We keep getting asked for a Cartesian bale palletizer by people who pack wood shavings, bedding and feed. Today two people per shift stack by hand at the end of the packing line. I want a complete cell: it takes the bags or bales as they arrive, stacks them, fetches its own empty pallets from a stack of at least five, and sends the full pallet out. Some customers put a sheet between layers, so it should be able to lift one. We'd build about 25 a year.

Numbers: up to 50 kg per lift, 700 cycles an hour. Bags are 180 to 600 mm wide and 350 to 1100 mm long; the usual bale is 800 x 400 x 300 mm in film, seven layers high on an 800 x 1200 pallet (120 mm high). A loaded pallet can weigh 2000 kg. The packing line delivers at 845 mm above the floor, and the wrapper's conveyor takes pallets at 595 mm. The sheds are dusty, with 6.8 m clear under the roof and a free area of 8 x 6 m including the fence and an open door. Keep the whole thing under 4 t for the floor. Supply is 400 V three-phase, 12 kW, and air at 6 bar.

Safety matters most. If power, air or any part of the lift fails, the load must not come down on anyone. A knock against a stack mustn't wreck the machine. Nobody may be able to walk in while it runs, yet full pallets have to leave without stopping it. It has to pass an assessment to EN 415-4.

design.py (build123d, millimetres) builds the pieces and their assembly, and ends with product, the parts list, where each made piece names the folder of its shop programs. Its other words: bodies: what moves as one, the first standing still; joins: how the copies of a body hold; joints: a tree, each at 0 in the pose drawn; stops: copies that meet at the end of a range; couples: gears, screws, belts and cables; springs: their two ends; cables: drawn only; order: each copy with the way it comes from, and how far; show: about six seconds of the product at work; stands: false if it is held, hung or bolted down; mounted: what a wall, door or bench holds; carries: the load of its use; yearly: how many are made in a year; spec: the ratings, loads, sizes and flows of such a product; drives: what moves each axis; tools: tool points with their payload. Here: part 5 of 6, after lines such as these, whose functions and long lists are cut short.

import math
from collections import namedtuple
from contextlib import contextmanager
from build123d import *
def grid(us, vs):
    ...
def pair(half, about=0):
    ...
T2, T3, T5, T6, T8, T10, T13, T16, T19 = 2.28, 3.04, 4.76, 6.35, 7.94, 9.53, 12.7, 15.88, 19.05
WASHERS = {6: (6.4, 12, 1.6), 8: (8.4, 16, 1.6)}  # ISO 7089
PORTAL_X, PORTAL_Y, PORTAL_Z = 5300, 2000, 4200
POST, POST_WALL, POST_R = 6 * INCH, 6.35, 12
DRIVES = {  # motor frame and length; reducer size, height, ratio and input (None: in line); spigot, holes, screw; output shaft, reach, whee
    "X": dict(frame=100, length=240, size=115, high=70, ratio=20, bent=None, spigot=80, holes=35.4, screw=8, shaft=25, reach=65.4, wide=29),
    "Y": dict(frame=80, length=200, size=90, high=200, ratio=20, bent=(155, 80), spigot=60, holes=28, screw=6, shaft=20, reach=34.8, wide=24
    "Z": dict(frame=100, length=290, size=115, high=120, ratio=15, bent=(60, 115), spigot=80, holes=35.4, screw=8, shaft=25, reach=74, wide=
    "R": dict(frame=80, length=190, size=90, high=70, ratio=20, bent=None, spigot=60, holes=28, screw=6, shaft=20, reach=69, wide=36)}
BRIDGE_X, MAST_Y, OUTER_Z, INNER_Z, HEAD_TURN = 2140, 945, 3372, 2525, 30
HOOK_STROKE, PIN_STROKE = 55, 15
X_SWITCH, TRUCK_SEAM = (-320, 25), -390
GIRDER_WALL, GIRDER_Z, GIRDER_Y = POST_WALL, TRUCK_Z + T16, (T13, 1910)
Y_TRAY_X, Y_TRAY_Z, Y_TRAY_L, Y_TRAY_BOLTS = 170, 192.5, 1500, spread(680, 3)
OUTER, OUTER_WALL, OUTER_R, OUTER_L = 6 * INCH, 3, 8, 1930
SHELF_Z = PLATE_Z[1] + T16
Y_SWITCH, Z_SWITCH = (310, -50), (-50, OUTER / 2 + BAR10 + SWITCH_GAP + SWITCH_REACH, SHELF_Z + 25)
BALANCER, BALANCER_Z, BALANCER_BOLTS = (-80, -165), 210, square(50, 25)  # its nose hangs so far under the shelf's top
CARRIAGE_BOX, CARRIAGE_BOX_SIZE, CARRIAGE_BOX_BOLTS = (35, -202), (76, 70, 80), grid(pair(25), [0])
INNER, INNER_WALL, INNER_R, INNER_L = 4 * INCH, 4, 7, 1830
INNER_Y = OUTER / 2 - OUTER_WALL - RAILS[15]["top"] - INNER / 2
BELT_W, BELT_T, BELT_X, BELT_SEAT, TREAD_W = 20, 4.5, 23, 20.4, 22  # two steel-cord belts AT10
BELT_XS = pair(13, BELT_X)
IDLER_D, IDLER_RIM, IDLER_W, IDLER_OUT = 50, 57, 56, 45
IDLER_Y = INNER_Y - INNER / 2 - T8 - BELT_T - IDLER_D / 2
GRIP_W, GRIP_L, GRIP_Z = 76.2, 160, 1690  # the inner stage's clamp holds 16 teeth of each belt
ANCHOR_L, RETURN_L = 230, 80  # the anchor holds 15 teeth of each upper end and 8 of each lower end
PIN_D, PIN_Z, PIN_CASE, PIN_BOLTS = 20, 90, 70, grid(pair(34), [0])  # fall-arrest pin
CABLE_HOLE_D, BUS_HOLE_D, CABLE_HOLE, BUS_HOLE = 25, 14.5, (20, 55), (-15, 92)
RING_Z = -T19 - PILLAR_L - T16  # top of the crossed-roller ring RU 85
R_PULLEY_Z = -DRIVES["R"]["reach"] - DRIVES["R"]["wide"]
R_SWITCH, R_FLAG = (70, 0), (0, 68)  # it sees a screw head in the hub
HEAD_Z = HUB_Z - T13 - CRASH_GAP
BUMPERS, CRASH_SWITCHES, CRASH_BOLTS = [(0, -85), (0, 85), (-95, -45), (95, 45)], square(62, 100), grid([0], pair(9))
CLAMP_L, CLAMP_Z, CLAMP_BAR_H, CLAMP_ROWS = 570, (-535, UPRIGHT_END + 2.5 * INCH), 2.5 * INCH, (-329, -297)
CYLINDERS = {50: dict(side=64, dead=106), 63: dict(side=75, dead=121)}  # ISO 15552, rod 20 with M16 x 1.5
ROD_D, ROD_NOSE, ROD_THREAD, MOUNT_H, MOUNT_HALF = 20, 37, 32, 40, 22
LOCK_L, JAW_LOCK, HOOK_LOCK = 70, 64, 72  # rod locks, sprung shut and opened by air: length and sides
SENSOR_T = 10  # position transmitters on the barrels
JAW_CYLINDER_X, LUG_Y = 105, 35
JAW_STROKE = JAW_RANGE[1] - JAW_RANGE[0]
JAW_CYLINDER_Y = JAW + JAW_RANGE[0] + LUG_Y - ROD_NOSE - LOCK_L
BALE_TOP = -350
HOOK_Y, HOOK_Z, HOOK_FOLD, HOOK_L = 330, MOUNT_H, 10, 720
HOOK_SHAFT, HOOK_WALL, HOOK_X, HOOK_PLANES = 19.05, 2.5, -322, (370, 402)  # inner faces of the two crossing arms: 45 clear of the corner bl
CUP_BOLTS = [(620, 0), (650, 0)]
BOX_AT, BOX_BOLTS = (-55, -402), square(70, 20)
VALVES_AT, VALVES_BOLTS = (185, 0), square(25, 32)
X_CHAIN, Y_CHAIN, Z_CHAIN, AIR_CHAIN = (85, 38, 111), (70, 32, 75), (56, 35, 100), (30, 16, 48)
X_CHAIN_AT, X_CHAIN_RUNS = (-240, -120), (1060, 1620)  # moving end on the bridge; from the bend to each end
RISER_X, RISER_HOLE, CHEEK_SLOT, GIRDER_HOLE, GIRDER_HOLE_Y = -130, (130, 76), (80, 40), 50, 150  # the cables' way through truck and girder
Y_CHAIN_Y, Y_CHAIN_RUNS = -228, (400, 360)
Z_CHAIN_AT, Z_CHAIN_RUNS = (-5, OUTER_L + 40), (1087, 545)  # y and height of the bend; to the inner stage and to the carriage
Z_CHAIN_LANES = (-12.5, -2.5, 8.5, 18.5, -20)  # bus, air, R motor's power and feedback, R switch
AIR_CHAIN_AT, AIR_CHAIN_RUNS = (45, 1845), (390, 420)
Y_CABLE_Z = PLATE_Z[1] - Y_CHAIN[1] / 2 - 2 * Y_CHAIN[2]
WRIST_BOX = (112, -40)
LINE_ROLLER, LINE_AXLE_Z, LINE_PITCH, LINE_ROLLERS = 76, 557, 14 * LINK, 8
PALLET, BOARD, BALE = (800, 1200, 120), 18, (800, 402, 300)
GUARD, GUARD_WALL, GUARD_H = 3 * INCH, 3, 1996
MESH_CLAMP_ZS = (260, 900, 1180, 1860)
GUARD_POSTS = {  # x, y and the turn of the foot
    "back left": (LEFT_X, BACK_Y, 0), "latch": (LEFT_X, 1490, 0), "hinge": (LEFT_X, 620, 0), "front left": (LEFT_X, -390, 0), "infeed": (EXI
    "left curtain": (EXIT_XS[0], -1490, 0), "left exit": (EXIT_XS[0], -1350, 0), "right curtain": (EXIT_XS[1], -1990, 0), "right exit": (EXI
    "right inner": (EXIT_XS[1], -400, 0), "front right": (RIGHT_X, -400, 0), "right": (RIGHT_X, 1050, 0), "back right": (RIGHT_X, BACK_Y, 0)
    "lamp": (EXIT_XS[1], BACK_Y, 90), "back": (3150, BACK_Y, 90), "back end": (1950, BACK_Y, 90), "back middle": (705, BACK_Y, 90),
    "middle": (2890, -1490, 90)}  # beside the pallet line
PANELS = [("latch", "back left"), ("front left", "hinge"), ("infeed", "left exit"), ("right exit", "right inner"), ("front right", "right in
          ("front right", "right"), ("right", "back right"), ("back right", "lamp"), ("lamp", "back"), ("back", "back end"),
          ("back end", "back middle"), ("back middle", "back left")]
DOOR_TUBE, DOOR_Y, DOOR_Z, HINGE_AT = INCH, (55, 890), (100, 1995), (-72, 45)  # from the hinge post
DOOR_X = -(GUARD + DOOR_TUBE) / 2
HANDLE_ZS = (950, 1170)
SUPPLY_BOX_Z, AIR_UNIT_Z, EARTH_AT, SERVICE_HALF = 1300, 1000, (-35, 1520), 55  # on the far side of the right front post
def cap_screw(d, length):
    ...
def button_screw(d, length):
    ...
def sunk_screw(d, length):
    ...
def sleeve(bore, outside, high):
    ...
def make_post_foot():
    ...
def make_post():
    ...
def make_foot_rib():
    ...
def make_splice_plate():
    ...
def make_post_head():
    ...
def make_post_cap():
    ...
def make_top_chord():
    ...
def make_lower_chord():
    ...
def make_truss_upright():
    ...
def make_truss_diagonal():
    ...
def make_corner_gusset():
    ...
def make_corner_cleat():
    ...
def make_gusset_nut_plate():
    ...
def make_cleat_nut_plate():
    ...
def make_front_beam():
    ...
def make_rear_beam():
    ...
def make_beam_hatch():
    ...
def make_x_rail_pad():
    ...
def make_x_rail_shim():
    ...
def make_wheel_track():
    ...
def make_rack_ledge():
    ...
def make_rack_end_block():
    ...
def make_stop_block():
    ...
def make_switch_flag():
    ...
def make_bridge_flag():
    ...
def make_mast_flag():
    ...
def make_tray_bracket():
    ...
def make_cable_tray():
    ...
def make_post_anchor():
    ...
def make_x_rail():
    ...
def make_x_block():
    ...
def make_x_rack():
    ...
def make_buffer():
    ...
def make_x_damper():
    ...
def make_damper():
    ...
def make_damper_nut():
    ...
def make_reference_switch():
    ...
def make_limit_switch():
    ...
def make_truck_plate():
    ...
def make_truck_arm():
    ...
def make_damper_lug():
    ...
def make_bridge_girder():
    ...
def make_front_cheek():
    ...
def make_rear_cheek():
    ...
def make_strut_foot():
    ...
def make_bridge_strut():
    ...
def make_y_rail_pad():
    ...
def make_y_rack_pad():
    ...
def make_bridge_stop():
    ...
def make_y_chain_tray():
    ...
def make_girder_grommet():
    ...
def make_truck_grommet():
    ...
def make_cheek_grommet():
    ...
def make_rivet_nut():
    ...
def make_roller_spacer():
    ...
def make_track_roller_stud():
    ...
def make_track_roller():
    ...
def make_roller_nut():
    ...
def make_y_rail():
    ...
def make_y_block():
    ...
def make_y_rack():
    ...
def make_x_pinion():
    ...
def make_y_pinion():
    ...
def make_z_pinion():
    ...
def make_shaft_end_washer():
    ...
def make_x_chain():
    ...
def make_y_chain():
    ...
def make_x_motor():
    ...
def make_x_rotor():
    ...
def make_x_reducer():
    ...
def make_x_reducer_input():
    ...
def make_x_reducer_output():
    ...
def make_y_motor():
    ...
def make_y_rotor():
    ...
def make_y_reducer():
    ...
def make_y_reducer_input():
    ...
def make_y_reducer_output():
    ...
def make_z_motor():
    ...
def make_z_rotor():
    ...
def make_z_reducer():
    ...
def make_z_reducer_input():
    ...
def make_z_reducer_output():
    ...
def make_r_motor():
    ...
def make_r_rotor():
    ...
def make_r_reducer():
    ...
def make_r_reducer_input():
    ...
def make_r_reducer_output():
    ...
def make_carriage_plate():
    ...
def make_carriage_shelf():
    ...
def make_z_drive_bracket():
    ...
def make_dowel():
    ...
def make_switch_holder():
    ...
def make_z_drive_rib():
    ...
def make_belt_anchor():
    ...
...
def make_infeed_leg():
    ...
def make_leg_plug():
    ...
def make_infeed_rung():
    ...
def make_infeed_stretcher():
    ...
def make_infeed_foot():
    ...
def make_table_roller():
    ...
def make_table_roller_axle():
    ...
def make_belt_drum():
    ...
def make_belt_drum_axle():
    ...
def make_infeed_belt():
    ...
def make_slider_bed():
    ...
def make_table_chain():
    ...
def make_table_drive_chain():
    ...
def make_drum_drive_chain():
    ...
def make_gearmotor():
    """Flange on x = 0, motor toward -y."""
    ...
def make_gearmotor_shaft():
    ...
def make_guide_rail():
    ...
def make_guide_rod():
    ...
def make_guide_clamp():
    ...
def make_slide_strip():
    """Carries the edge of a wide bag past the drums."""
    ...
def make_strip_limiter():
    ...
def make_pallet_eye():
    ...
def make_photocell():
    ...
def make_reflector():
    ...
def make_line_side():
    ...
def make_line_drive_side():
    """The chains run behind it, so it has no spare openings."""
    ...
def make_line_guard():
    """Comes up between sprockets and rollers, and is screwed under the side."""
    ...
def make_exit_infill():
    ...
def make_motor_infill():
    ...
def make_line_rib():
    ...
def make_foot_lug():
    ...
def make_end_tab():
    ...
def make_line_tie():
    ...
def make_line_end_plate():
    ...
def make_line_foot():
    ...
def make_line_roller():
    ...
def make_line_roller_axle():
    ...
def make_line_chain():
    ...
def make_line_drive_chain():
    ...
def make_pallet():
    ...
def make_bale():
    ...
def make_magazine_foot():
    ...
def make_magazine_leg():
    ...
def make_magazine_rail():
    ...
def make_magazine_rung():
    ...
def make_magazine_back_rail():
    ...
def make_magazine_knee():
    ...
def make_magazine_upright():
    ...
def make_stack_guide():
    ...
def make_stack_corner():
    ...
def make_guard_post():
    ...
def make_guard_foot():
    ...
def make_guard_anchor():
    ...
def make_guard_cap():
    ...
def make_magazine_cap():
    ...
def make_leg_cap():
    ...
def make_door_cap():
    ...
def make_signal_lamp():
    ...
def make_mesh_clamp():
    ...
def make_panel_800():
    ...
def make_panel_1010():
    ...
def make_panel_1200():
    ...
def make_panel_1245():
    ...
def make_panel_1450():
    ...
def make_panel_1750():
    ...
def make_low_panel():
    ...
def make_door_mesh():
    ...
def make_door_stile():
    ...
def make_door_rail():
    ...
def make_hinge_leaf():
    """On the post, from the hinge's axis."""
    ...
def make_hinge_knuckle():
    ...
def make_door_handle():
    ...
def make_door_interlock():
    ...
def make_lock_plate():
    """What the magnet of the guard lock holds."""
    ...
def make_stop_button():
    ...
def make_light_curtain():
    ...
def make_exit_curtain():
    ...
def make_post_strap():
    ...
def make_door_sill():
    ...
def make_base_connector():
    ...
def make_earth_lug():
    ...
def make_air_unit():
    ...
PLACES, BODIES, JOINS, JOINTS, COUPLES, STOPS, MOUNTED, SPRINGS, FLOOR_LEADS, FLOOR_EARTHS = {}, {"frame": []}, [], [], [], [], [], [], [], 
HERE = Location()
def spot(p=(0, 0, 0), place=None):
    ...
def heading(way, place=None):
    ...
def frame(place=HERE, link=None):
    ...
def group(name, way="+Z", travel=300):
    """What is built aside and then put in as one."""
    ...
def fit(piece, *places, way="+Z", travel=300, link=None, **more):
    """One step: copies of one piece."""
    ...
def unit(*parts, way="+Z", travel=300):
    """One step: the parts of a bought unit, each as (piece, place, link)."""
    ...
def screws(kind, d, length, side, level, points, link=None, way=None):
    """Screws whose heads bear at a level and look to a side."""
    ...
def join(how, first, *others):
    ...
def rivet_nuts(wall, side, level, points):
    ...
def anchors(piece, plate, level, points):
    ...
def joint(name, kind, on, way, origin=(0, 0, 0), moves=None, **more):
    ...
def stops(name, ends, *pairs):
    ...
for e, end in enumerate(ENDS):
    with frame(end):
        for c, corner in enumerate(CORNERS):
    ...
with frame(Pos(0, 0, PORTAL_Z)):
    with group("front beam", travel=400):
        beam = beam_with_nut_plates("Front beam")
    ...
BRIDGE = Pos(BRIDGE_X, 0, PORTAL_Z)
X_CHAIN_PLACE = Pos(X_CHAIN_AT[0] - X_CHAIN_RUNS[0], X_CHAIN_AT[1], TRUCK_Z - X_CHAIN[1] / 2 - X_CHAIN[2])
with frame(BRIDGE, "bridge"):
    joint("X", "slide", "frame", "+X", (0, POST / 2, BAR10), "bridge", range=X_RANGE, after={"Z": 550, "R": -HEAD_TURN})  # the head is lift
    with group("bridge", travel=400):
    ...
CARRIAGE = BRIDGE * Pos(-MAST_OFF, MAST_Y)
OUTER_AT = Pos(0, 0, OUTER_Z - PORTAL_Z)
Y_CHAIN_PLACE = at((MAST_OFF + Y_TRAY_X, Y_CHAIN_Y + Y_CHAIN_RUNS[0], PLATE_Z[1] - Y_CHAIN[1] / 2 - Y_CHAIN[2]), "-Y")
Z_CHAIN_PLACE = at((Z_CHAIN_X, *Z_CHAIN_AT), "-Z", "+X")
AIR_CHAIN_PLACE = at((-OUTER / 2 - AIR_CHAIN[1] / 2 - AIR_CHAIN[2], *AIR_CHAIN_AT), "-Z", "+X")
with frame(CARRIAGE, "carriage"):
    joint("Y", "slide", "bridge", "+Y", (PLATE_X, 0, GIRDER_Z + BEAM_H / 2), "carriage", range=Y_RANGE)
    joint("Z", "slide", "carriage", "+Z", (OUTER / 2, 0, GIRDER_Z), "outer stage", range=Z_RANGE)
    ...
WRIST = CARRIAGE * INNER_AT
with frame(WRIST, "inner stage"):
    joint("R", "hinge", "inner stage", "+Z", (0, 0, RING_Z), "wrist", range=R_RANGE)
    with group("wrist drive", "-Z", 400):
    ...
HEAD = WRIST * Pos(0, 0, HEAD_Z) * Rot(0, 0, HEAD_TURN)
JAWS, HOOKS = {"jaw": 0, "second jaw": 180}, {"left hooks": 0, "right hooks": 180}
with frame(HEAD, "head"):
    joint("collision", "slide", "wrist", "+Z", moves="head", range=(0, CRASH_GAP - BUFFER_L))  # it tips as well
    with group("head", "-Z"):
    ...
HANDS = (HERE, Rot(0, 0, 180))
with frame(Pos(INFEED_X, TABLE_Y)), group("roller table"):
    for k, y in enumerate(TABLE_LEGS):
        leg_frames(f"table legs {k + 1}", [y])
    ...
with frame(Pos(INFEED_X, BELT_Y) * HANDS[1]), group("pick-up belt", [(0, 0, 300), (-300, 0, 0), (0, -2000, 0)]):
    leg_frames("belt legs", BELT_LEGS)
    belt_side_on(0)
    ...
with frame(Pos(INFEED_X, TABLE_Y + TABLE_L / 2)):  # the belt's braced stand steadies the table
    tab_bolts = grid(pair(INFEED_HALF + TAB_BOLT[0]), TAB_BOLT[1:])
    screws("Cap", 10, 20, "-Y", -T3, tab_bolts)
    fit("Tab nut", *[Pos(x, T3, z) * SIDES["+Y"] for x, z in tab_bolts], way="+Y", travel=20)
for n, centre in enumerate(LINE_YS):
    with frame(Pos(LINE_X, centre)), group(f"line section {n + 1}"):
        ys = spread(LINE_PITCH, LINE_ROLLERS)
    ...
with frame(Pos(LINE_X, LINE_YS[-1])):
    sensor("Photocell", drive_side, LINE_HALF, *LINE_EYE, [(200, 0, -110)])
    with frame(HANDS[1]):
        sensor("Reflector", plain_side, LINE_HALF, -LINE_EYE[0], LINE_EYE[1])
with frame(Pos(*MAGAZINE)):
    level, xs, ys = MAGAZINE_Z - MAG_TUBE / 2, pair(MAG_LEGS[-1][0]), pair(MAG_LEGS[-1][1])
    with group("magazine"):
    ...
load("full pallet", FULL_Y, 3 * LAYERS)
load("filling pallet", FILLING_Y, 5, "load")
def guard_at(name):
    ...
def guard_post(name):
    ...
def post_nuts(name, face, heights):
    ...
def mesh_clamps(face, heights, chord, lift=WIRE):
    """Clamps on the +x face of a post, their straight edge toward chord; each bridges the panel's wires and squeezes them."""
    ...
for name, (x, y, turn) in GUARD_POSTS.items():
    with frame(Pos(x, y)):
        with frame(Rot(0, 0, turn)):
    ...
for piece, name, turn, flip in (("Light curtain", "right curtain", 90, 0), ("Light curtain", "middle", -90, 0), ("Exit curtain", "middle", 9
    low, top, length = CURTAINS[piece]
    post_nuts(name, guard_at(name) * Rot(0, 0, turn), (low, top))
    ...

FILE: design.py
for name in ("left exit", "right exit"):
    for post in (name, name.replace("exit", "curtain")):
        post_nuts(post, guard_at(post) * HANDS[1], MESH_CLAMP_ZS[-1:])
    with frame(guard_at(name) * Pos(-GUARD / 2, -70, MESH_CLAMP_ZS[-1])):
        fit("Post strap", way="-X", travel=40)
        screws("Button", 6, 16, "-X", -T3, grid(pair(70), [0]))
for piece, name, turn, z, lead in (("Door interlock", "latch", -90, MESH_CLAMP_ZS[1], [(45, GUARD / 2, 60), (45, 140, 60)]),
                                   ("Stop button", "right exit", 0, MESH_CLAMP_ZS[2], [(30, -34, 50), (30, -85, 50), (30, -85, -100), (100, -85, -100)]),
                                   ("Stop button", "left exit", 180, MESH_CLAMP_ZS[1], [(30, -34, 50), (30, -150, 50), (90, -150, 50)]),  # at the infeed
                                   ("Stop button", "latch", 0, MESH_CLAMP_ZS[2], [(30, -34, 50), (30, -140, 50), (150, -140, 50)])):  # inside the door
    post_nuts(name, guard_at(name) * Rot(0, 0, turn), [z])
    with frame(guard_at(name) * Rot(0, 0, turn) * Pos(GUARD / 2, 0, z)):
        fit(piece, way="+X", travel=60)
        screws("Button", 6, 16, "+X", 6, [(0, 0)])
        FLOOR_LEADS.append([spot(p) for p in lead])
for first, second in PANELS:
    (x0, y0, _), (x1, y1, _) = GUARD_POSTS[second], GUARD_POSTS[first]
    span = round(math.hypot(x1 - x0, y1 - y0))
    with frame(Pos(x0, y0) * Rot(0, 0, math.degrees(math.atan2(y1 - y0, x1 - x0)))):
        post_nuts(second, HERE, MESH_CLAMP_ZS)
        post_nuts(first, Pos(span, 0) * HANDS[1], MESH_CLAMP_ZS)
        fit(f"Panel {span}", Pos(span / 2, 0), travel=2000)
        mesh_clamps(HERE, MESH_CLAMP_ZS, "+Y")
        mesh_clamps(Pos(span, 0) * HANDS[1], MESH_CLAMP_ZS, "-Y")
post_nuts("front left", guard_at("front left"), MESH_CLAMP_ZS[:2])
post_nuts("infeed", guard_at("infeed") * HANDS[1], MESH_CLAMP_ZS)
fit("Low panel", Pos(*[(a + b) / 2 for a, b in zip(GUARD_POSTS["front left"][:2], GUARD_POSTS["infeed"])]), way="-Y", travel=100)
mesh_clamps(guard_at("front left"), MESH_CLAMP_ZS[:2], "-Y")
mesh_clamps(guard_at("infeed") * HANDS[1], MESH_CLAMP_ZS[:1], "-Y")
mesh_clamps(guard_at("infeed") * HANDS[1], MESH_CLAMP_ZS[1:], "-Y", 0)  # the guard of the bagging line closes the fence here

with frame(guard_at("hinge")):
    HINGE_ZS, STILE_YS = (MESH_CLAMP_ZS[0], MESH_CLAMP_ZS[-1]), (DOOR_Y[0] + DOOR_TUBE / 2, DOOR_Y[1] - DOOR_TUBE / 2)
    middle = (GUARD_POSTS["latch"][1] - GUARD_POSTS["hinge"][1]) / 2
    anchors("Guard anchor", fit("Door sill", Pos(DOOR_X, middle)), T8, grid([DOOR_X], pair(300, middle)))
    post_nuts("hinge", HANDS[1], HINGE_ZS)
    with frame(link="door"), group("door", "-X"):
        with group("door leaf"):
            rails = [fit("Door rail", Pos(DOOR_X, 0, DOOR_Z[0] + DOOR_TUBE / 2))]
            stiles = fit("Door stile", *[Pos(DOOR_X, y) for y in STILE_YS])
            rails.append(fit("Door rail", Pos(DOOR_X, 0, DOOR_Z[1] - DOOR_TUBE / 2)))
            mesh = fit("Door mesh", Pos(DOOR_X, sum(DOOR_Y) / 2) * Rot(0, 0, -90), way="+X")
            for stile in stiles:
                join("weld", stile, rails, mesh)
            join("weld", stiles[1], fit("Lock plate", way="+X"))
        for stile, y, heights in zip(stiles, STILE_YS, (HINGE_ZS, HANDLE_ZS)):
            rivet_nuts(stile, "-X", DOOR_X - DOOR_TUBE / 2, grid([y], heights))
            join("press", stile, fit("Door cap", Pos(DOOR_X, y, DOOR_Z[1]), travel=40))
        fit("Door handle", Pos(DOOR_X - DOOR_TUBE / 2, STILE_YS[1]), way="-X")
        screws("Button", 6, 16, "-X", DOOR_X - DOOR_TUBE / 2 - 6, grid(STILE_YS[1:], HANDLE_ZS))
        hinges = [unit(("Hinge leaf", Pos(*HINGE_AT, z), "frame"), ("Hinge knuckle", Pos(*HINGE_AT, z)), way="-X") for z in HINGE_ZS]
        screws("Button", 6, 16, "-X", DOOR_X - DOOR_TUBE / 2 - 6, grid(STILE_YS[:1], HINGE_ZS))
    screws("Button", 6, 16, "-X", -GUARD / 2 - 6, grid([0], HINGE_ZS))
    joint("door", "hinge", "frame", "+Z", (*HINGE_AT, HINGE_ZS[0]), range=(0, 90))
    stops("door", (0, 90), (stiles[1], guard_post("latch")), hinges[0])
with frame(Pos(PORTAL_X, POST / 2 + EARTH_AT[0], EARTH_AT[1])):
    fit("Earth lug", way="+X", travel=30)
    screws("Button", 6, 10, "+X", 3, [(0, 0)])
for piece, z in (("Base connector", SUPPLY_BOX_Z), ("Air unit", AIR_UNIT_Z)):
    with frame(Pos(PORTAL_X, POST / 2, z)):
        fit(piece, way="+X", travel=100)
        screws("Cap", 6, 12, "+X", 5, grid(pair(SERVICE_HALF), [0]))

with frame(HEAD, "bale"):
    bale = fit("Bale", Pos(0, 0, BALE_TOP - BALE[2]), way="+X", travel=1000)
    joint("bale", "slide", "head", "-Z", (0, 0, BALE_TOP), range=(0, 600), comes_out=True, holds_by=["Grip lining-1", bale], after={"Z": 300, "jaw": 20})

# ---------------------------------------------------------------- Cables and hoses
Station = namedtuple("Station", "link at way across")
CABLES, LANE = [], 11
POWER, FEEDBACK, BUS, AIR = (10, "orange rubber"), (8, "green rubber"), (8, "grey rubber"), (10, "#2a78c8 rubber")
LEAD, HOSE, VACUUM, FIELD, CORD = (5, "black rubber"), (6, "black rubber"), (4, "#2a78c8 rubber"), (7, "grey rubber"), (1.2, "steel")
EARTH = (7, "green-yellow rubber")
OUTER_STAGE = CARRIAGE * OUTER_AT


def lay(link, place, r, corners, after=(), across=(0, 0, 1)):
    """A way through corners that are rounded to r, or to a corner's fourth number; it goes on from the way after."""
    points = [s.at for s in after[-1:]] + [(place * Pos(*c[:3])).position for c in corners]
    radii = [c[3] if len(c) > 3 else r for c in corners][1 - len(points):]
    ways = [(b - a).normalized() for a, b in zip(points, points[1:])]
    across = after[-1].across if after else Vector(across)
    laid = list(after) or [Station(link, points[0], ways[0], across)]
    for p, a, b, radius in zip(points[1:], ways, ways[1:] + ways[-1:], radii):
        turn = a.get_angle(b)
        cut = radius * math.tan(math.radians(turn / 2))
        if (p - a * cut - laid[-1].at).length > 0.5:
            laid.append(Station(link, p - a * cut, a, across))
        if turn > 0.1:
            across = across.rotate(Axis((0, 0, 0), a.cross(b)), turn)
            laid.append(Station(link, p + b * cut, b, across))
    return laid


def lane(way, a, b=0):
    """One cable of a bundle, so many lanes across and aside."""
    return [s._replace(at=s.at + (s.across * a + s.way.cross(s.across) * b) * LANE) for s in way]

def plug(link, place, p, way):
    return [Station(link, Vector(spot(p, place)), Vector(heading(way, place)), Vector(0, 0, 1))]


def cable(kind, way):
    CABLES.append({"d": kind[0], "finish": kind[1], "through": [[s.link, [round(v, 2) for v in s.at], [round(v, 4) for v in s.way]] for s in way]})


def motor_plugs(axis):
    """Where the power and the feedback cable meet a motor."""
    s = DRIVES[axis]
    return [Vector(spot((0, s["frame"] / 2 + 22, s["length"] - z), PLACES[f"{axis} motor"][0])) for z in (58, 18)]


def local(p, place):
    return tuple(spot(tuple(p), place.inverse()))


# Up the post, along the tray and through the X chain to the bridge
tray_z, (_, _, r), bend = PORTAL_Z + X_CHAIN_PLACE.position.Z - X_CHAIN[2], X_CHAIN, X_CHAIN_PLACE.position
riser = (PORTAL_X + 38, POST / 2)
trunk = lay("frame", HERE, 70, [(*riser, SUPPLY_BOX_Z + 130), (*riser, SUPPLY_BOX_Z + 500), (*riser, tray_z), (riser[0], bend.Y, tray_z), (BRIDGE_X + bend.X + X_CHAIN_RUNS[1], bend.Y, tray_z)], across=(-1, 0, 0))
trunk = lay("bridge", BRIDGE, r, [(bend.X - r, bend.Y, bend.Z - r), (bend.X - r, bend.Y, bend.Z + r), (RISER_X, bend.Y, bend.Z + r, 60), (RISER_X, bend.Y, 100)], trunk)
for kind, b, end in zip((POWER, FEEDBACK), (-0.5, 0.5), motor_plugs("X")):
    way, (x, y, z) = lane(trunk, 2.5, b), local(end, BRIDGE)
    cable(kind, lay("bridge", BRIDGE, 45, [(local(way[-1].at, BRIDGE)[0], y, z), (x, y, z)], way))
way = lane(trunk, -2.5, 0.5)
x, y, _ = local(way[-1].at, BRIDGE)
cable(LEAD, lay("bridge", BRIDGE, 25, [(x, y, 220), (X_SWITCH[0], y, 220), (*X_SWITCH, 220), (*X_SWITCH, GIRDER_Z + 26)], way))

# Through the girder and the Y chain to the carriage
(_, _, r), bend, turn_y, level = Y_CHAIN, Y_CHAIN_PLACE.position, -305, SHELF_Z + 70
trunk = lay("bridge", BRIDGE, 55, [(RISER_X, X_CHAIN_AT[1], Y_CABLE_Z), (0, X_CHAIN_AT[1], Y_CABLE_Z), (0, GIRDER_HOLE_Y, Y_CABLE_Z), (Y_TRAY_X, GIRDER_HOLE_Y, Y_CABLE_Z),
                                   (Y_TRAY_X, MAST_Y + bend.Y - Y_CHAIN_RUNS[1], Y_CABLE_Z)], trunk)
trunk = lay("carriage", CARRIAGE, r, [(bend.X, bend.Y + r, bend.Z - r), (bend.X, bend.Y + r, bend.Z + r), (bend.X, Y_CHAIN_Y - 25, bend.Z + r)], trunk)
for kind, b, end in zip((POWER, FEEDBACK), (-0.5, 0.5), motor_plugs("Z")):
    way, (x, y, z) = lane(trunk, -1.5, b), local(end, CARRIAGE)
    u, _, w = local(way[-1].at, CARRIAGE)
    cable(kind, lay("carriage", CARRIAGE, 42, [(u, y - 120 - 30 * b, w), (x, y - 120 - 30 * b, z), (x, y, z)], way))
trunk = lay("carriage", CARRIAGE, 55, [(bend.X, turn_y, bend.Z + r, 45), (bend.X, turn_y, level), (260, turn_y, level)], trunk)
for kind, b, end in zip((POWER, FEEDBACK), (-0.5, 0.5), motor_plugs("Y")):
    way, (x, y, z) = lane(trunk, -0.5, b), local(end, CARRIAGE)
    _, v, w = local(way[-1].at, CARRIAGE)
    out, top = -248 + 16 * b, z + 100 - 60 * b
    cable(kind, lay("carriage", CARRIAGE, 50, [(out, v, w), (out, y, w), (out, y, top), (x, y, top), (x, y, z)], way))
(box_x, box_y), box_top = CARRIAGE_BOX, SHELF_Z + CARRIAGE_BOX_SIZE[2]
box_face = box_x + CARRIAGE_BOX_SIZE[0] / 2
cable(BUS, lane(trunk, 1.5, -0.5) + plug("carriage", CARRIAGE, (box_face, box_y - 24, SHELF_Z + 45), "-X"))
way = lay("frame", HERE, 40, [(PORTAL_X + 75, POST / 2, AIR_UNIT_Z), (PORTAL_X + 130, POST / 2, AIR_UNIT_Z), (PORTAL_X + 130, POST / 2, SUPPLY_BOX_Z + 130)])
cable(AIR, way + lane(trunk, 1.5, 0.5)[1:] + plug("carriage", CARRIAGE, (box_face, box_y - 24, SHELF_Z + 25), "-X"))


def from_box(dx, dy, z, r, corners):
    return lay("carriage", CARRIAGE, r, [(box_x + dx, box_y + dy, box_top), (box_x + dx, box_y + dy, z), *corners])


port_z = SHELF_Z - BALANCER_Z + 16
cable(AIR, from_box(10, 20, 800, 38, [(box_x + 10, -260, 800), (box_x + 10, -260, port_z), (BALANCER[0], -260, port_z), (BALANCER[0], BALANCER[1] - 49.5, port_z)]))
cable(LEAD, from_box(28, 0, 560, 20, [(Y_SWITCH[0], box_y, 560), (*Y_SWITCH, 560), (*Y_SWITCH, SHELF_Z + 26)]))
x, y, z = Z_SWITCH
cable(LEAD, from_box(-28, -12, 500, 20, [(-275, box_y - 12, 500), (-275, 200, 500), (-275, 200, z), (x, 200, z), (x, y + 26, z)]))

# Through the small chain and down the mast to the arrest pin
r, bend = AIR_CHAIN[2] - 1, AIR_CHAIN_PLACE.position
mouth = OUTER_Z - PORTAL_Z + bend.Z - AIR_CHAIN_RUNS[1]
case = OUTER / 2 + T13
for kind, side, z, ends in ((HOSE, 1, PIN_Z, [(195, 95), (195, INNER_Y), (case + PIN_CASE, INNER_Y)]), (LEAD, -1, PIN_Z + 24 + SENSOR_T / 2, [(185, 95), (185, INNER_Y), (case + 58, INNER_Y)])):
    y, low = bend.Y + 4 * side, mouth - 35 + 5 * side
    way = from_box(-10 + 5 * side, -14, low, 22, [(bend.X - r, box_y - 14, low), (bend.X - r, y, low), (bend.X - r, y, mouth)])
    cable(kind, lay("outer stage", OUTER_STAGE, 22, [(bend.X - r, y, bend.Z + r, r), (bend.X + r, y, bend.Z + r, r), (bend.X + r, y, z), (bend.X + r, 95, z), *[(*p, z) for p in ends]], way))

# Through the Z chain, over the outer stage and down the inner stage: like the belts, they keep their length
r, bend = Z_CHAIN[2], Z_CHAIN_PLACE.position
mouth = OUTER_Z - PORTAL_Z + bend.Z - Z_CHAIN_RUNS[1]
down_the_mast = []
for k, aside in enumerate(Z_CHAIN_LANES):
    x, y = bend.X - r, bend.Y + aside
    if k == 4:
        z = mouth - 22
        way = from_box(20, -28, z, 20, [(x, box_y - 28, z), (x, y, z), (x, y, mouth)])
    elif k > 1:
        way = lane(trunk, 0.5, k - 2.5)
        _, v, w = local(way[-1].at, CARRIAGE)
        way = lay("carriage", CARRIAGE, 45, [(x, v, w), (x, y, w), (x, y, mouth)], way)
    else:
        z = mouth - 55 - 20 * k
        way = from_box(-26 + 30 * k, -28, z, 38, [(x, box_y - 28, z), (x, y, z), (x, y, mouth)])
    way = lay("outer stage", OUTER_STAGE, r, [(x, y, bend.Z + r), (bend.X + r, y, bend.Z + r), (bend.X + r, y, OUTER_L - 60)], way)
    down_the_mast.append(way + plug("inner stage", WRIST, (bend.X + r, y - INNER_Y, INNER_L - 40), "-Z"))
bus, air, *r_cables, r_lead = down_the_mast
for kind, way, k, end in zip((POWER, FEEDBACK), r_cables, (-0.5, 0.5), motor_plugs("R")):
    (x, y, z), u, out = local(end, WRIST), CABLE_HOLE[0] + 10 * k, -132 - 16 * k
    cable(kind, lay("inner stage", WRIST, 38, [(u, 5, CABLE_HOLE[1]), (u, out, CABLE_HOLE[1]), (x, out, CABLE_HOLE[1]), (x, out, z), (x, y, z)], way))
cable(LEAD, lay("inner stage", WRIST, 20, [(20, *BUS_HOLE), (WRIST_BOX[0] - 20, *BUS_HOLE)], r_lead))
cable(LEAD, lay("inner stage", WRIST, 20, [(*R_SWITCH, RING_Z + T16 + 26), (*R_SWITCH, -110), (160, 0, -110), (160, 0, 48), (WRIST_BOX[0] + 20, 0, 48)]))

# Through the hollow hub to the head. Bus cable and air hose hang free from the Z chain's end, so the whole inner stage's length takes the wrist's twist
hub_top, (valve_x, _), valve_side, valve_top = R_PULLEY_Z + DRIVES["R"]["wide"], VALVES_AT, 41.5, 58
way = bus + plug("inner stage", WRIST, (-8, -12, 150), "-Z") + plug("inner stage", WRIST, (-5, -5, 0), "-Z") + plug("head", HEAD, (-5.5, 0, hub_top - HEAD_Z), "-Z")
cable(BUS, lay("head", HEAD, 30, [(-5.5, 0, 14), (-130, 0, 14), (-130, BOX_AT[1] + 47.5, 14)], way))
way = air + plug("inner stage", WRIST, (8, 12, 150), "-Z") + plug("inner stage", WRIST, (5, 5, 0), "-Z") + plug("head", HEAD, (5.5, 0, hub_top - HEAD_Z), "-Z")
cable(AIR, lay("head", HEAD, 38, [(5.5, 0, 14), (valve_x - 38, 0, 14)], way))
box_face = BOX_AT[1] + 47.5
cable(BUS, lay("head", HEAD, 25, [(0, box_face, 14), (0, -190, 14), (valve_x, -190, 14), (valve_x, -44, 14)]))
x, y = CRASH_SWITCHES[-1][0], CRASH_SWITCHES[-1][1] + 16
for way in ([(-x, -y)], [(x, -y), (x, -230), (12, -230)], [(-x, y), (-x, 150), (-175, 150), (-175, -200), (-105, -200)], [(x, y), (x, 160), (-205, 160), (-205, -230), (-90, -230)]):
    cable(LEAD, lay("head", HEAD, 20, [(*p, 14) for p in (*way, (way[-1][0], box_face))]))  # the collision switches
x, y, z = JAW_CYLINDER_X + JAW_LOCK / 2 - 3 + SENSOR_T, JAW_CYLINDER_Y - JAW_STROKE - 50, -T13 - MOUNT_H
for way in ([(x, y, z), (x + 22, y, z), (x + 22, y, 22), (28, y, 22), (28, box_face, 22)],
            [(-x, -y, z), (-x - 22, -y, z), (-x - 22, -y, 22), (-x - 22, -300, 22), (-118, -300, 22), (-118, box_face, 22)],
            [(HOOK_X + 29 + SENSOR_T, 0, HOOK_Z), (-230, 0, HOOK_Z), (-230, -280, 22), (-140, -280, 22), (-140, box_face, 22)],
            [(0, -24 - SENSOR_T, -60), (0, -150, -60), (0, -150, 22), (-30, -250, 22), (-30, box_face, 22)]):  # the position transmitters
    cable(LEAD, lay("head", HEAD, 18, way))
rear, port_z, up_x = JAW_CYLINDER_Y + 16 - CYLINDERS[50]["dead"] - JAW_STROKE, -T13 - MOUNT_H - 38, 152
for y, up_y, valve in ((JAW_CYLINDER_Y - 16, -70, -21), (rear, rear, -35), (JAW_CYLINDER_Y + LOCK_L / 2, JAW_CYLINDER_Y + LOCK_L / 2, 7)):  # two ports and the lock of each jaw
    way = list(dict.fromkeys([(JAW_CYLINDER_X + 7, y, port_z), (up_x, y, port_z), (up_x, up_y, port_z)]))
    cable(HOSE, lay("head", HEAD, 20, [*way, (up_x, up_y, 95), (up_x, valve, 95), (up_x, valve, valve_top)]))
    side, z = math.copysign(1, -up_y), 32 + 8 * (y == rear)
    cable(HOSE, lay("head", HEAD, 20, [*[(-u, -v, w) for u, v, w in way], (-up_x, -up_y, z), (-up_x, 135 * side, z), (valve_x - 18, 135 * side, z), (valve_x - 18, valve_side * side, z)]))
y = (CYLINDERS[50]["dead"] + HOOK_STROKE + LOCK_L) / 2
cable(HOSE, lay("head", HEAD, 22, [(HOOK_X, y, HOOK_Z + HOOK_LOCK / 2 + 12), (HOOK_X, y, 125), (HOOK_X, 170, 125), (valve_x - 14, 170, 125), (valve_x - 14, 21, 125), (valve_x - 14, 21, valve_top)]))
for side in (1, -1):
    y = side * ((CYLINDERS[50]["dead"] + HOOK_STROKE) / 2 - 16)
    cable(HOSE, lay("head", HEAD, 22, [(HOOK_X, y, HOOK_Z + 44), (HOOK_X, y, 115), (HOOK_X, 150 * side, 115), (valve_x, 150 * side, 115), (valve_x, 17 * side, 115), (valve_x, 17 * side, valve_top)]))
    x, y = valve_x + 25 - 10 * side, 172 - 8 * side
    cable(HOSE, lay("head", HEAD, 22, [(20 * side, 24, -40), (20 * side, y, -40), (20 * side, y, 32), (x, y, 32), (x, valve_side, 32)]))
for k, arm in enumerate(PLACES["Sheet cup"]):
    hooks, hub = list(HOOKS)[k % 2], local(arm.position, HEAD)
    x, y, side = valve_x + 20 + 15 * (k // 2), math.copysign(240 + 15 * (k // 2), hub[1]), math.copysign(1, hub[1])
    way = lay(hooks, arm, 20, [(CUP_BOLTS[0][0] - 10, 0, 6), (130, 0, 6)]) + plug("head", HEAD, (hub[0] * 1.03, hub[1] - 20 * side, 125), (0, 0, 1))
    cable(VACUUM, lay("head", HEAD, 25, [(hub[0] * 1.03, hub[1] - 20 * side, 155), (x, y, 135), (x, 34 * side, 135), (x, 34 * side, valve_top)], way))

# The steel cords of the telescope belts: from the carriage, round each idler, to the inner stage
r = (IDLER_D + BELT_T) / 2
for x in BELT_XS:
    for end, z in ((1, OUTER_L + IDLER_OUT + r), (-1, -IDLER_OUT - r)):
        way = plug("carriage", CARRIAGE, (x, IDLER_Y - r, SHELF_Z + RETURN_L), (0, 0, end))
        way = lay("outer stage", OUTER_STAGE, r, [(x, IDLER_Y - r, z), (x, IDLER_Y + r, z), (x, IDLER_Y + r, z - end * r)], way)
        cable(CORD, way + plug("inner stage", WRIST, (x, IDLER_Y + r - INNER_Y, GRIP_Z), (0, 0, -end)))

# From the base connector to the dump valve and the portal's earth screw, and along the floor to the conveyors and the guards
cable(EARTH, lay("frame", HERE, 30, [(PORTAL_X + 5, POST / 2 + EARTH_AT[0], z) for z in (SUPPLY_BOX_Z + 130, EARTH_AT[1] - 30)]))
for y in pair(18, POST / 2):
    cable(LEAD, lay("frame", HERE, 20, [(PORTAL_X + 35, y, z) for z in (SUPPLY_BOX_Z - 130, AIR_UNIT_Z + 135)]))
x, y, _ = GUARD_POSTS["lamp"]
FLOOR_LEADS.append([(x + 30, y - 18, GUARD_H + 40), (x + 30, y - 90, GUARD_H + 40)])
for k, start in enumerate(FLOOR_LEADS):
    (x, y, _), lane_y, z, up_x = start[-1], 325 + 9 * (k % 10), SUPPLY_BOX_Z - 110 + 10 * k, PORTAL_X + 160 + 9 * k
    floor = 12 + 8 * (k // 10)
    cable(FIELD, lay("frame", HERE, 27, [*start, (x, y, floor), (x, lane_y, floor), (up_x, lane_y, floor), (up_x, lane_y, z), (up_x, POST / 2 + 25, z), (PORTAL_X + 70, POST / 2 + 25, z)]))
for k, start in enumerate(FLOOR_EARTHS):
    (x, _, floor), lane_y, z, up_x = start[-1], 325 + 9 * k, SUPPLY_BOX_Z - 91 + 18 * k, PORTAL_X + 150 + 9 * k
    cable(EARTH, lay("frame", HERE, 25, [*start, (x, lane_y, floor), (up_x, lane_y, floor), (up_x, lane_y, z), (up_x, POST / 2 - 25, z), (PORTAL_X + 70, POST / 2 - 25, z)]))


def copies(piece, part):
    return [place * part for place in PLACES[piece]]


if __name__ == "__main__":
    assembly = Compound(children=[
        *copies("Post foot", make_post_foot()),  # Post foot
        *copies("Post", make_post()),  # Post
        *copies("Foot rib", make_foot_rib()),  # Foot rib
        *copies("Splice plate", make_splice_plate()),  # Splice plate
        *copies("Post head", make_post_head()),  # Post head
        *copies("Post cap", make_post_cap()),  # Post cap
        *copies("Top chord", make_top_chord()),  # Top chord
        *copies("Lower chord", make_lower_chord()),  # Lower chord
        *copies("Truss upright", make_truss_upright()),  # Truss upright
        *copies("Truss diagonal", make_truss_diagonal()),  # Truss diagonal
        *copies("Corner gusset", make_corner_gusset()),  # Corner gusset
        *copies("Corner cleat", make_corner_cleat()),  # Corner cleat
        *copies("Gusset nut plate", make_gusset_nut_plate()),  # Gusset nut plate
        *copies("Cleat nut plate", make_cleat_nut_plate()),  # Cleat nut plate
        *copies("Front beam", make_front_beam()),  # Front beam
        *copies("Rear beam", make_rear_beam()),  # Rear beam
        *copies("Beam hatch", make_beam_hatch()),  # Beam hatch
        *copies("X rail pad", make_x_rail_pad()),  # X rail pad
        *copies("Wheel track", make_wheel_track()),  # Wheel track
        *copies("Rack ledge", make_rack_ledge()),  # Rack ledge
        *copies("Rack end block", make_rack_end_block()),  # Rack end block
        *copies("Stop block", make_stop_block()),  # Stop block
        *copies("Switch flag", make_switch_flag()),  # Switch flag
        *copies("Bridge flag", make_bridge_flag()),  # Bridge flag
        *copies("Tray bracket", make_tray_bracket()),  # Tray bracket
        *copies("Cable tray", make_cable_tray()),  # Cable tray
        *copies("Post anchor", make_post_anchor()),  # Post anchor
        *copies("X rail", make_x_rail()),  # X rail
        *copies("X block", make_x_block()),  # X block
        *copies("X rack", make_x_rack()),  # X rack
        *copies("Buffer", make_buffer()),  # Buffer
        *copies("Reference switch", make_reference_switch()),  # Reference switch
        *copies("Limit switch", make_limit_switch()),  # Limit switch
        *copies("X rail shim", make_x_rail_shim()),  # X rail shim
        *copies("X damper", make_x_damper()),  # X damper
        *copies("Damper", make_damper()),  # Damper
        *copies("Damper nut", make_damper_nut()),  # Damper nut
        *copies("Damper lug", make_damper_lug()),  # Damper lug
        *copies("Truck plate", make_truck_plate()),  # Truck plate
        *copies("Truck arm", make_truck_arm()),  # Truck arm
        *copies("Bridge girder", make_bridge_girder()),  # Bridge girder
        *copies("Front cheek", make_front_cheek()),  # Front cheek
        *copies("Rear cheek", make_rear_cheek()),  # Rear cheek
        *copies("Strut foot", make_strut_foot()),  # Strut foot
        *copies("Bridge strut", make_bridge_strut()),  # Bridge strut
        *copies("Y rail pad", make_y_rail_pad()),  # Y rail pad
        *copies("Y rack pad", make_y_rack_pad()),  # Y rack pad
        *copies("Bridge stop", make_bridge_stop()),  # Bridge stop
        *copies("Y chain tray", make_y_chain_tray()),  # Y chain tray
        *copies("Girder grommet", make_girder_grommet()),  # Girder grommet
        *copies("Truck grommet", make_truck_grommet()),  # Truck grommet
        *copies("Cheek grommet", make_cheek_grommet()),  # Cheek grommet
        *copies("Rivet nut", make_rivet_nut()),  # Rivet nut
        *copies("Roller spacer", make_roller_spacer()),  # Roller spacer
        *copies("Track roller stud", make_track_roller_stud()),  # Track roller stud
        *copies("Track roller", make_track_roller()),  # Track roller
        *copies("Roller nut", make_roller_nut()),  # Roller nut
        *copies("Y rail", make_y_rail()),  # Y rail
        *copies("Y block", make_y_block()),  # Y block
        *copies("Y rack", make_y_rack()),  # Y rack
        *copies("X pinion", make_x_pinion()),  # X pinion
        *copies("Y pinion", make_y_pinion()),  # Y pinion
        *copies("Z pinion", make_z_pinion()),  # Z pinion
        *copies("Shaft end washer", make_shaft_end_washer()),  # Shaft end washer
        *copies("X chain", make_x_chain()),  # X chain
        *copies("Y chain", make_y_chain()),  # Y chain
        *copies("X motor", make_x_motor()),  # X motor
        *copies("X rotor", make_x_rotor()),  # X rotor
        *copies("X reducer", make_x_reducer()),  # X reducer
        *copies("X reducer input", make_x_reducer_input()),  # X reducer input
        *copies("X reducer output", make_x_reducer_output()),  # X reducer output
        *copies("Y motor", make_y_motor()),  # Y motor
        *copies("Y rotor", make_y_rotor()),  # Y rotor
        *copies("Y reducer", make_y_reducer()),  # Y reducer
        *copies("Y reducer input", make_y_reducer_input()),  # Y reducer input
        *copies("Y reducer output", make_y_reducer_output()),  # Y reducer output
        *copies("Z motor", make_z_motor()),  # Z motor
        *copies("Z rotor", make_z_rotor()),  # Z rotor
        *copies("Z reducer", make_z_reducer()),  # Z reducer
        *copies("Z reducer input", make_z_reducer_input()),  # Z reducer input
        *copies("Z reducer output", make_z_reducer_output()),  # Z reducer output
        *copies("R motor", make_r_motor()),  # R motor
        *copies("R rotor", make_r_rotor()),  # R rotor
        *copies("R reducer", make_r_reducer()),  # R reducer
        *copies("R reducer input", make_r_reducer_input()),  # R reducer input
        *copies("R reducer output", make_r_reducer_output()),  # R reducer output
        *copies("Carriage plate", make_carriage_plate()),  # Carriage plate
        *copies("Carriage shelf", make_carriage_shelf()),  # Carriage shelf
        *copies("Z drive bracket", make_z_drive_bracket()),  # Z drive bracket
        *copies("Z drive rib", make_z_drive_rib()),  # Z drive rib
        *copies("Switch holder", make_switch_holder()),  # Switch holder
        *copies("Dowel", make_dowel()),  # Dowel
        *copies("Belt anchor", make_belt_anchor()),  # Belt anchor
        *copies("Belt cap", make_belt_cap()),  # Belt cap
        *copies("Belt seat", make_belt_seat()),  # Belt seat
        *copies("Belt plate", make_belt_plate()),  # Belt plate
        *copies("Chain bracket", make_chain_bracket()),  # Chain bracket
        *copies("Balancer barrel", make_balancer_barrel()),  # Balancer barrel
        *copies("Balancer rod", make_balancer_rod()),  # Balancer rod
        *copies("Outer tube", make_outer_tube()),  # Outer tube
        *copies("Mast collar", make_mast_collar()),  # Mast collar
        *copies("Collar gusset", make_collar_gusset()),  # Collar gusset
        *copies("Z rail pad", make_z_rail_pad()),  # Z rail pad
        *copies("Z rack rib", make_z_rack_rib()),  # Z rack rib
        *copies("Idler cheek", make_idler_cheek()),  # Idler cheek
        *copies("Mast stop", make_mast_stop()),  # Mast stop
        *copies("Mast flag", make_mast_flag()),  # Mast flag
        *copies("Mast hatch", make_mast_hatch()),  # Mast hatch
        *copies("Block doubler", make_block_doubler()),  # Block doubler
        *copies("Block shim", make_block_shim()),  # Block shim
        *copies("Jack lug", make_jack_lug()),  # Jack lug
        *copies("End stop", make_end_stop()),  # End stop
        *copies("End lug", make_end_lug()),  # End lug
        *copies("Catch strip", make_catch_strip()),  # Catch strip
        *copies("Arrest pad", make_arrest_pad()),  # Arrest pad
        *copies("Saddle tab", make_saddle_tab()),  # Saddle tab
        *copies("Chain saddle", make_chain_saddle()),  # Chain saddle
        *copies("Saddle limiter", make_saddle_limiter()),  # Saddle limiter
        *copies("Belt idler", make_belt_idler()),  # Belt idler
        *copies("Idler sleeve", make_idler_sleeve()),  # Idler sleeve
        *copies("Idler spacer", make_idler_spacer()),  # Idler spacer
        *copies("Idler bearing inner", make_idler_bearing_inner()),  # Idler bearing inner
        *copies("Idler bearing outer", make_idler_bearing_outer()),  # Idler bearing outer
        *copies("Telescope belt", make_telescope_belt()),  # Telescope belt
        *copies("Z rail", make_z_rail()),  # Z rail
        *copies("Z block", make_z_block()),  # Z block
        *copies("Z rack", make_z_rack()),  # Z rack
        *copies("Telescope rail", make_telescope_rail()),  # Telescope rail
        *copies("Telescope block", make_telescope_block()),  # Telescope block
        *copies("Arrest cylinder", make_arrest_cylinder()),  # Arrest cylinder
        *copies("Arrest pin", make_arrest_pin()),  # Arrest pin
        *copies("Z chain", make_z_chain()),  # Z chain
        *copies("Air chain", make_air_chain()),  # Air chain
        *copies("Inner tube", make_inner_tube()),  # Inner tube
        *copies("Motor cable grommet", make_motor_cable_grommet()),  # Motor cable grommet
        *copies("Bus grommet", make_bus_grommet()),  # Bus grommet
        *copies("Mast foot", make_mast_foot()),  # Mast foot
        *copies("Wrist plate", make_wrist_plate()),  # Wrist plate
        *copies("Wrist pillar", make_wrist_pillar()),  # Wrist pillar
        *copies("Bearing plate", make_bearing_plate()),  # Bearing plate
        *copies("Roller ring outer", make_roller_ring_outer()),  # Roller ring outer
        *copies("Roller ring inner", make_roller_ring_inner()),  # Roller ring inner
        *copies("Wrist hub", make_wrist_hub()),  # Wrist hub
        *copies("R motor pulley", make_r_motor_pulley()),  # R motor pulley
        *copies("R hub pulley", make_r_hub_pulley()),  # R hub pulley
        *copies("R belt", make_r_belt()),  # R belt
        *copies("Carriage box", make_carriage_box()),  # Carriage box
        *copies("Wrist box", make_wrist_box()),  # Wrist box
        *copies("Tool plate", make_tool_plate()),  # Tool plate
        *copies("Centring ring", make_centring_ring()),  # Centring ring
        *copies("Tool dowel", make_tool_dowel()),  # Tool dowel
        *copies("Seat cone", make_seat_cone()),  # Seat cone
        *copies("Collision stud", make_collision_stud()),  # Collision stud
        *copies("Collision spring", make_collision_spring()),  # Collision spring
        *copies("Head plate", make_head_plate()),  # Head plate
        *copies("Collision switch", make_collision_switch()),  # Collision switch
        *copies("Jaw beam", make_jaw_beam()),  # Jaw beam
        *copies("Jaw rail", make_jaw_rail()),  # Jaw rail
        *copies("Jaw block", make_jaw_block()),  # Jaw block
        *copies("Jaw carrier", make_jaw_carrier()),  # Jaw carrier
        *copies("Jaw lug", make_jaw_lug()),  # Jaw lug
        *copies("Jaw upright", make_jaw_upright()),  # Jaw upright
        *copies("Clamp plate", make_clamp_plate()),  # Clamp plate
        *copies("Grip lining", make_grip_lining()),  # Grip lining
        *copies("Clamp bar", make_clamp_bar()),  # Clamp bar
        *copies("Jaw barrel", make_jaw_barrel()),  # Jaw barrel
        *copies("Jaw rod", make_jaw_rod()),  # Jaw rod
        *copies("Jaw rack", make_jaw_rack()),  # Jaw rack
        *copies("Rack shim", make_rack_shim()),  # Rack shim
        *copies("Jaw idler", make_jaw_idler()),  # Jaw idler
        *copies("Idler post", make_idler_post()),  # Idler post
        *copies("Rack keeper", make_rack_keeper()),  # Rack keeper

        *copies("Presser cylinder", make_presser_cylinder()),  # Presser cylinder
        *copies("Presser rods", make_presser_rods()),  # Presser rods
        *copies("Presser plate", make_presser_plate()),  # Presser plate
        *copies("Hook housing", make_hook_housing()),  # Hook housing
        *copies("Hook bush", make_hook_bush()),  # Hook bush
        *copies("Hook shaft", make_hook_shaft()),  # Hook shaft
        *copies("Shaft plug", make_shaft_plug()),  # Shaft plug
        *copies("Hook hub", make_hook_hub()),  # Hook hub
        *copies("Spring pin", make_spring_pin()),  # Spring pin
        *copies("Hook arm", make_hook_arm()),  # Hook arm
        *copies("Sheet cup", make_sheet_cup()),  # Sheet cup
        *copies("Hook gear", make_hook_gear()),  # Hook gear
        *copies("Shaft collar", make_shaft_collar()),  # Shaft collar
        *copies("Hook rack", make_hook_rack()),  # Hook rack
        *copies("Rack link", make_rack_link()),  # Rack link
        *copies("Rack guide", make_rack_guide()),  # Rack guide
        *copies("Guide limiter", make_guide_limiter()),  # Guide limiter
        *copies("Hook barrel", make_hook_barrel()),  # Hook barrel
        *copies("Hook rod", make_hook_rod()),  # Hook rod
        *copies("Head box", make_head_box()),  # Head box
        *copies("Valve island", make_valve_island()),  # Valve island
        *copies("Rod nut", make_rod_nut()),  # Rod nut
        *copies("Tab nut", make_tab_nut()),  # Tab nut
        *copies("Lock nut", make_lock_nut()),  # Lock nut
        *copies("Washer M6", sleeve(*WASHERS[6])),  # Washer M6
        *copies("Washer M8", sleeve(*WASHERS[8])),  # Washer M8
        *copies("Table side", make_table_side()),  # Table side
        *copies("Chain trough", make_chain_trough()),  # Chain trough
        *copies("Trough end", make_trough_end()),  # Trough end
        *copies("Chain cover", make_chain_cover()),  # Chain cover
        *copies("Belt side", make_belt_side()),  # Belt side
        *copies("Joining tab", make_joining_tab()),  # Joining tab
        *copies("Infeed leg", make_infeed_leg()),  # Infeed leg
        *copies("Leg plug", make_leg_plug()),  # Leg plug
        *copies("Infeed rung", make_infeed_rung()),  # Infeed rung
        *copies("Infeed stretcher", make_infeed_stretcher()),  # Infeed stretcher
        *copies("Infeed foot", make_infeed_foot()),  # Infeed foot
        *copies("Table roller", make_table_roller()),  # Table roller
        *copies("Table roller axle", make_table_roller_axle()),  # Table roller axle
        *copies("Belt drum", make_belt_drum()),  # Belt drum
        *copies("Belt drum axle", make_belt_drum_axle()),  # Belt drum axle
        *copies("Infeed belt", make_infeed_belt()),  # Infeed belt
        *copies("Slider bed", make_slider_bed()),  # Slider bed
        *copies("Table chain", make_table_chain()),  # Table chain
        *copies("Table drive chain", make_table_drive_chain()),  # Table drive chain
        *copies("Drum drive chain", make_drum_drive_chain()),  # Drum drive chain
        *copies("Gearmotor", make_gearmotor()),  # Gearmotor
        *copies("Gearmotor shaft", make_gearmotor_shaft()),  # Gearmotor shaft
        *copies("Guide rail", make_guide_rail()),  # Guide rail
        *copies("Guide rod", make_guide_rod()),  # Guide rod
        *copies("Guide clamp", make_guide_clamp()),  # Guide clamp
        *copies("Slide strip", make_slide_strip()),  # Slide strip
        *copies("Strip limiter", make_strip_limiter()),  # Strip limiter
        *copies("Photocell", make_photocell()),  # Photocell
        *copies("Reflector", make_reflector()),  # Reflector
        *copies("Pallet eye", make_pallet_eye()),  # Pallet eye
        *copies("Line side", make_line_side()),  # Line side
        *copies("Line drive side", make_line_drive_side()),  # Line drive side
        *copies("Line guard", make_line_guard()),  # Line guard
        *copies("Line gearmotor", make_gearmotor()),  # Line gearmotor
        *copies("Line gearmotor shaft", make_gearmotor_shaft()),  # Line gearmotor shaft
        *copies("Exit infill", make_exit_infill()),  # Exit infill
        *copies("Motor infill", make_motor_infill()),  # Motor infill
        *copies("Line rib", make_line_rib()),  # Line rib
        *copies("Foot lug", make_foot_lug()),  # Foot lug
        *copies("End tab", make_end_tab()),  # End tab
        *copies("Line tie", make_line_tie()),  # Line tie
        *copies("Line end plate", make_line_end_plate()),  # Line end plate
        *copies("Line foot", make_line_foot()),  # Line foot
        *copies("Line roller", make_line_roller()),  # Line roller
        *copies("Line roller axle", make_line_roller_axle()),  # Line roller axle
        *copies("Line chain", make_line_chain()),  # Line chain
        *copies("Line drive chain", make_line_drive_chain()),  # Line drive chain
        *copies("Pallet", make_pallet()),  # Pallet
        *copies("Bale", make_bale()),  # Bale
        *copies("Magazine foot", make_magazine_foot()),  # Magazine foot
        *copies("Magazine leg", make_magazine_leg()),  # Magazine leg
        *copies("Magazine rail", make_magazine_rail()),  # Magazine rail
        *copies("Magazine rung", make_magazine_rung()),  # Magazine rung
        *copies("Magazine back rail", make_magazine_back_rail()),  # Magazine back rail
        *copies("Magazine knee", make_magazine_knee()),  # Magazine knee
        *copies("Magazine upright", make_magazine_upright()),  # Magazine upright
        *copies("Stack guide", make_stack_guide()),  # Stack guide
        *copies("Stack corner", make_stack_corner()),  # Stack corner
        *copies("Guard post", make_guard_post()),  # Guard post
        *copies("Guard foot", make_guard_foot()),  # Guard foot
        *copies("Guard anchor", make_guard_anchor()),  # Guard anchor
        *copies("Guard cap", make_guard_cap()),  # Guard cap
        *copies("Magazine cap", make_magazine_cap()),  # Magazine cap
        *copies("Leg cap", make_leg_cap()),  # Leg cap
        *copies("Door cap", make_door_cap()),  # Door cap
        *copies("Signal lamp", make_signal_lamp()),  # Signal lamp
        *copies("Mesh clamp", make_mesh_clamp()),  # Mesh clamp
        *copies("Panel 800", make_panel_800()),  # Panel 800
        *copies("Panel 1010", make_panel_1010()),  # Panel 1010
        *copies("Panel 1200", make_panel_1200()),  # Panel 1200
        *copies("Panel 1245", make_panel_1245()),  # Panel 1245
        *copies("Panel 1450", make_panel_1450()),  # Panel 1450
        *copies("Panel 1750", make_panel_1750()),  # Panel 1750
        *copies("Low panel", make_low_panel()),  # Low panel
        *copies("Door mesh", make_door_mesh()),  # Door mesh
        *copies("Door stile", make_door_stile()),  # Door stile
        *copies("Door rail", make_door_rail()),  # Door rail
        *copies("Hinge leaf", make_hinge_leaf()),  # Hinge leaf
        *copies("Hinge knuckle", make_hinge_knuckle()),  # Hinge knuckle
        *copies("Door handle", make_door_handle()),  # Door handle
        *copies("Door interlock", make_door_interlock()),  # Door interlock
        *copies("Lock plate", make_lock_plate()),  # Lock plate
        *copies("Stop button", make_stop_button()),  # Stop button
        *copies("Light curtain", make_light_curtain()),  # Light curtain
        *copies("Exit curtain", make_exit_curtain()),  # Exit curtain
        *copies("Post strap", make_post_strap()),  # Post strap
        *copies("Door sill", make_door_sill()),  # Door sill
        *copies("Base connector", make_base_connector()),  # Base connector
        *copies("Earth lug", make_earth_lug()),  # Earth lug
        *copies("Air unit", make_air_unit()),  # Air unit
        *copies("Button screw M3x10", button_screw(3, 10)),  # Button screw M3x10
        *copies("Button screw M4x6", button_screw(4, 6)),  # Button screw M4x6
        *copies("Button screw M5x8", button_screw(5, 8)),  # Button screw M5x8
        *copies("Button screw M5x16", button_screw(5, 16)),  # Button screw M5x16
        *copies("Button screw M6x10", button_screw(6, 10)),  # Button screw M6x10
        *copies("Button screw M6x12", button_screw(6, 12)),  # Button screw M6x12
        *copies("Button screw M6x16", button_screw(6, 16)),  # Button screw M6x16
        *copies("Button screw M6x20", button_screw(6, 20)),  # Button screw M6x20
        *copies("Button screw M6x35", button_screw(6, 35)),  # Button screw M6x35
        *copies("Button screw M8x20", button_screw(8, 20)),  # Button screw M8x20
        *copies("Button screw M8x30", button_screw(8, 30)),  # Button screw M8x30
        *copies("Button screw M8x35", button_screw(8, 35)),  # Button screw M8x35
        *copies("Button screw M10x16", button_screw(10, 16)),  # Button screw M10x16
        *copies("Button screw M10x30", button_screw(10, 30)),  # Button screw M10x30
        *copies("Button screw M10x40", button_screw(10, 40)),  # Button screw M10x40
        *copies("Cap screw M4x12", cap_screw(4, 12)),  # Cap screw M4x12
        *copies("Cap screw M4x14", cap_screw(4, 14)),  # Cap screw M4x14
        *copies("Cap screw M4x16", cap_screw(4, 16)),  # Cap screw M4x16
        *copies("Cap screw M4x18", cap_screw(4, 18)),  # Cap screw M4x18
        *copies("Cap screw M5x16", cap_screw(5, 16)),  # Cap screw M5x16
        *copies("Cap screw M5x20", cap_screw(5, 20)),  # Cap screw M5x20
        *copies("Cap screw M5x22", cap_screw(5, 22)),  # Cap screw M5x22
        *copies("Cap screw M5x25", cap_screw(5, 25)),  # Cap screw M5x25
        *copies("Cap screw M5x30", cap_screw(5, 30)),  # Cap screw M5x30
        *copies("Cap screw M5x50", cap_screw(5, 50)),  # Cap screw M5x50
        *copies("Cap screw M6x12", cap_screw(6, 12)),  # Cap screw M6x12
        *copies("Cap screw M6x16", cap_screw(6, 16)),  # Cap screw M6x16
        *copies("Cap screw M6x20", cap_screw(6, 20)),  # Cap screw M6x20
        *copies("Cap screw M6x22", cap_screw(6, 22)),  # Cap screw M6x22
        *copies("Cap screw M6x25", cap_screw(6, 25)),  # Cap screw M6x25
        *copies("Cap screw M6x30", cap_screw(6, 30)),  # Cap screw M6x30
        *copies("Cap screw M6x35", cap_screw(6, 35)),  # Cap screw M6x35
        *copies("Cap screw M6x40", cap_screw(6, 40)),  # Cap screw M6x40
        *copies("Cap screw M8x12", cap_screw(8, 12)),  # Cap screw M8x12
        *copies("Cap screw M8x25", cap_screw(8, 25)),  # Cap screw M8x25
        *copies("Cap screw M8x30", cap_screw(8, 30)),  # Cap screw M8x30
        *copies("Cap screw M8x35", cap_screw(8, 35)),  # Cap screw M8x35
        *copies("Cap screw M10x20", cap_screw(10, 20)),  # Cap screw M10x20
        *copies("Cap screw M10x25", cap_screw(10, 25)),  # Cap screw M10x25
        *copies("Cap screw M10x30", cap_screw(10, 30)),  # Cap screw M10x30
        *copies("Cap screw M10x55", cap_screw(10, 55)),  # Cap screw M10x55
        *copies("Cap screw M12x30", cap_screw(12, 30)),  # Cap screw M12x30
        *copies("Cap screw M12x90", cap_screw(12, 90)),  # Cap screw M12x90
        *copies("Countersunk screw M6x16", sunk_screw(6, 16)),  # Countersunk screw M6x16
        *copies("Countersunk screw M6x25", sunk_screw(6, 25)),  # Countersunk screw M6x25
        *copies("Countersunk screw M6x35", sunk_screw(6, 35)),  # Countersunk screw M6x35
    ])

STEEL, STRUCTURAL, GALVANISED, FREE, ALUMINIUM = "mild steel S235", "structural steel S355", "galvanised steel DX51D", "free-cutting steel 11SMnPb30", "aluminium 6061-T6"
GREY, DARK, BLUE, RED, ORANGE, BLACK = "#cbcccb paint", "#5b6166 paint", "#123a8c paint", "#a81c1c paint", "#ee5a12 paint", "#16181b paint"
PEWTER, MESH = "#b3b4b5 paint", "#8d949b paint"
ZINC, BRIGHT, ALU, ANODISED = "zinc steel", "steel", "aluminium", "anodised aluminium"


def made(folder, material, finish, **more):
    return {"folder": folder, "material": material, "finish": finish, **more}


def bought(name, finish, grams, threads=None, **more):
    return {"bought": name, "finish": finish, "grams": grams, **({"threads": threads} if threads else {}), **more}


def drive(name, by, rated, peak, speed, brake=False):
    return {"joint": name, "by": by, "rated": rated, "peak": peak, "speed": speed, "brake": brake}


BALE_Z = spot((0, 0, BALE_TOP - BALE[2]), HEAD)[2]
PLACE_Z = LINE_AXLE_Z + LINE_ROLLER / 2 + PALLET[2] + BALE[2] + 1
STRIP_OFF = BALE_TOP - CLAMP_Z[0] + 5  # the head rises so far while the presser holds the bale down

product = {
    "name": "Cartesian bale palletizer",
    "yearly": 25,
    "pieces": {
        "Post foot": made("post_foot", STEEL, GREY),
        "Post": made("post", STEEL, GREY),
        "Foot rib": made("foot_rib", STEEL, GREY),
        "Splice plate": made("splice_plate", STEEL, ZINC),
        "Post head": made("post_head", STEEL, GREY),
        "Post cap": made("post_cap", STEEL, GREY),
        "Top chord": made("top_chord", STEEL, GREY),
        "Lower chord": made("lower_chord", STEEL, GREY),
        "Truss upright": made("truss_upright", STEEL, GREY),
        "Truss diagonal": made("truss_diagonal", STEEL, GREY),
        "Corner gusset": made("corner_gusset", STEEL, GREY),
        "Corner cleat": made("corner_cleat", STEEL, GREY),
        "Gusset nut plate": made("gusset_nut_plate", STEEL, GREY),
        "Cleat nut plate": made("cleat_nut_plate", STEEL, GREY),
        "Front beam": made("front_beam", STEEL, GREY),
        "Rear beam": made("rear_beam", STEEL, GREY),
        "Beam hatch": made("beam_hatch", STEEL, DARK),
        "X rail pad": made("x_rail_pad", STEEL, GREY),
        "Wheel track": made("wheel_track", STEEL, GREY),
        "Rack ledge": made("rack_ledge", STEEL, GREY),
        "Rack end block": made("rack_end_block", STEEL, GREY),
        "Stop block": made("stop_block", STEEL, GREY),
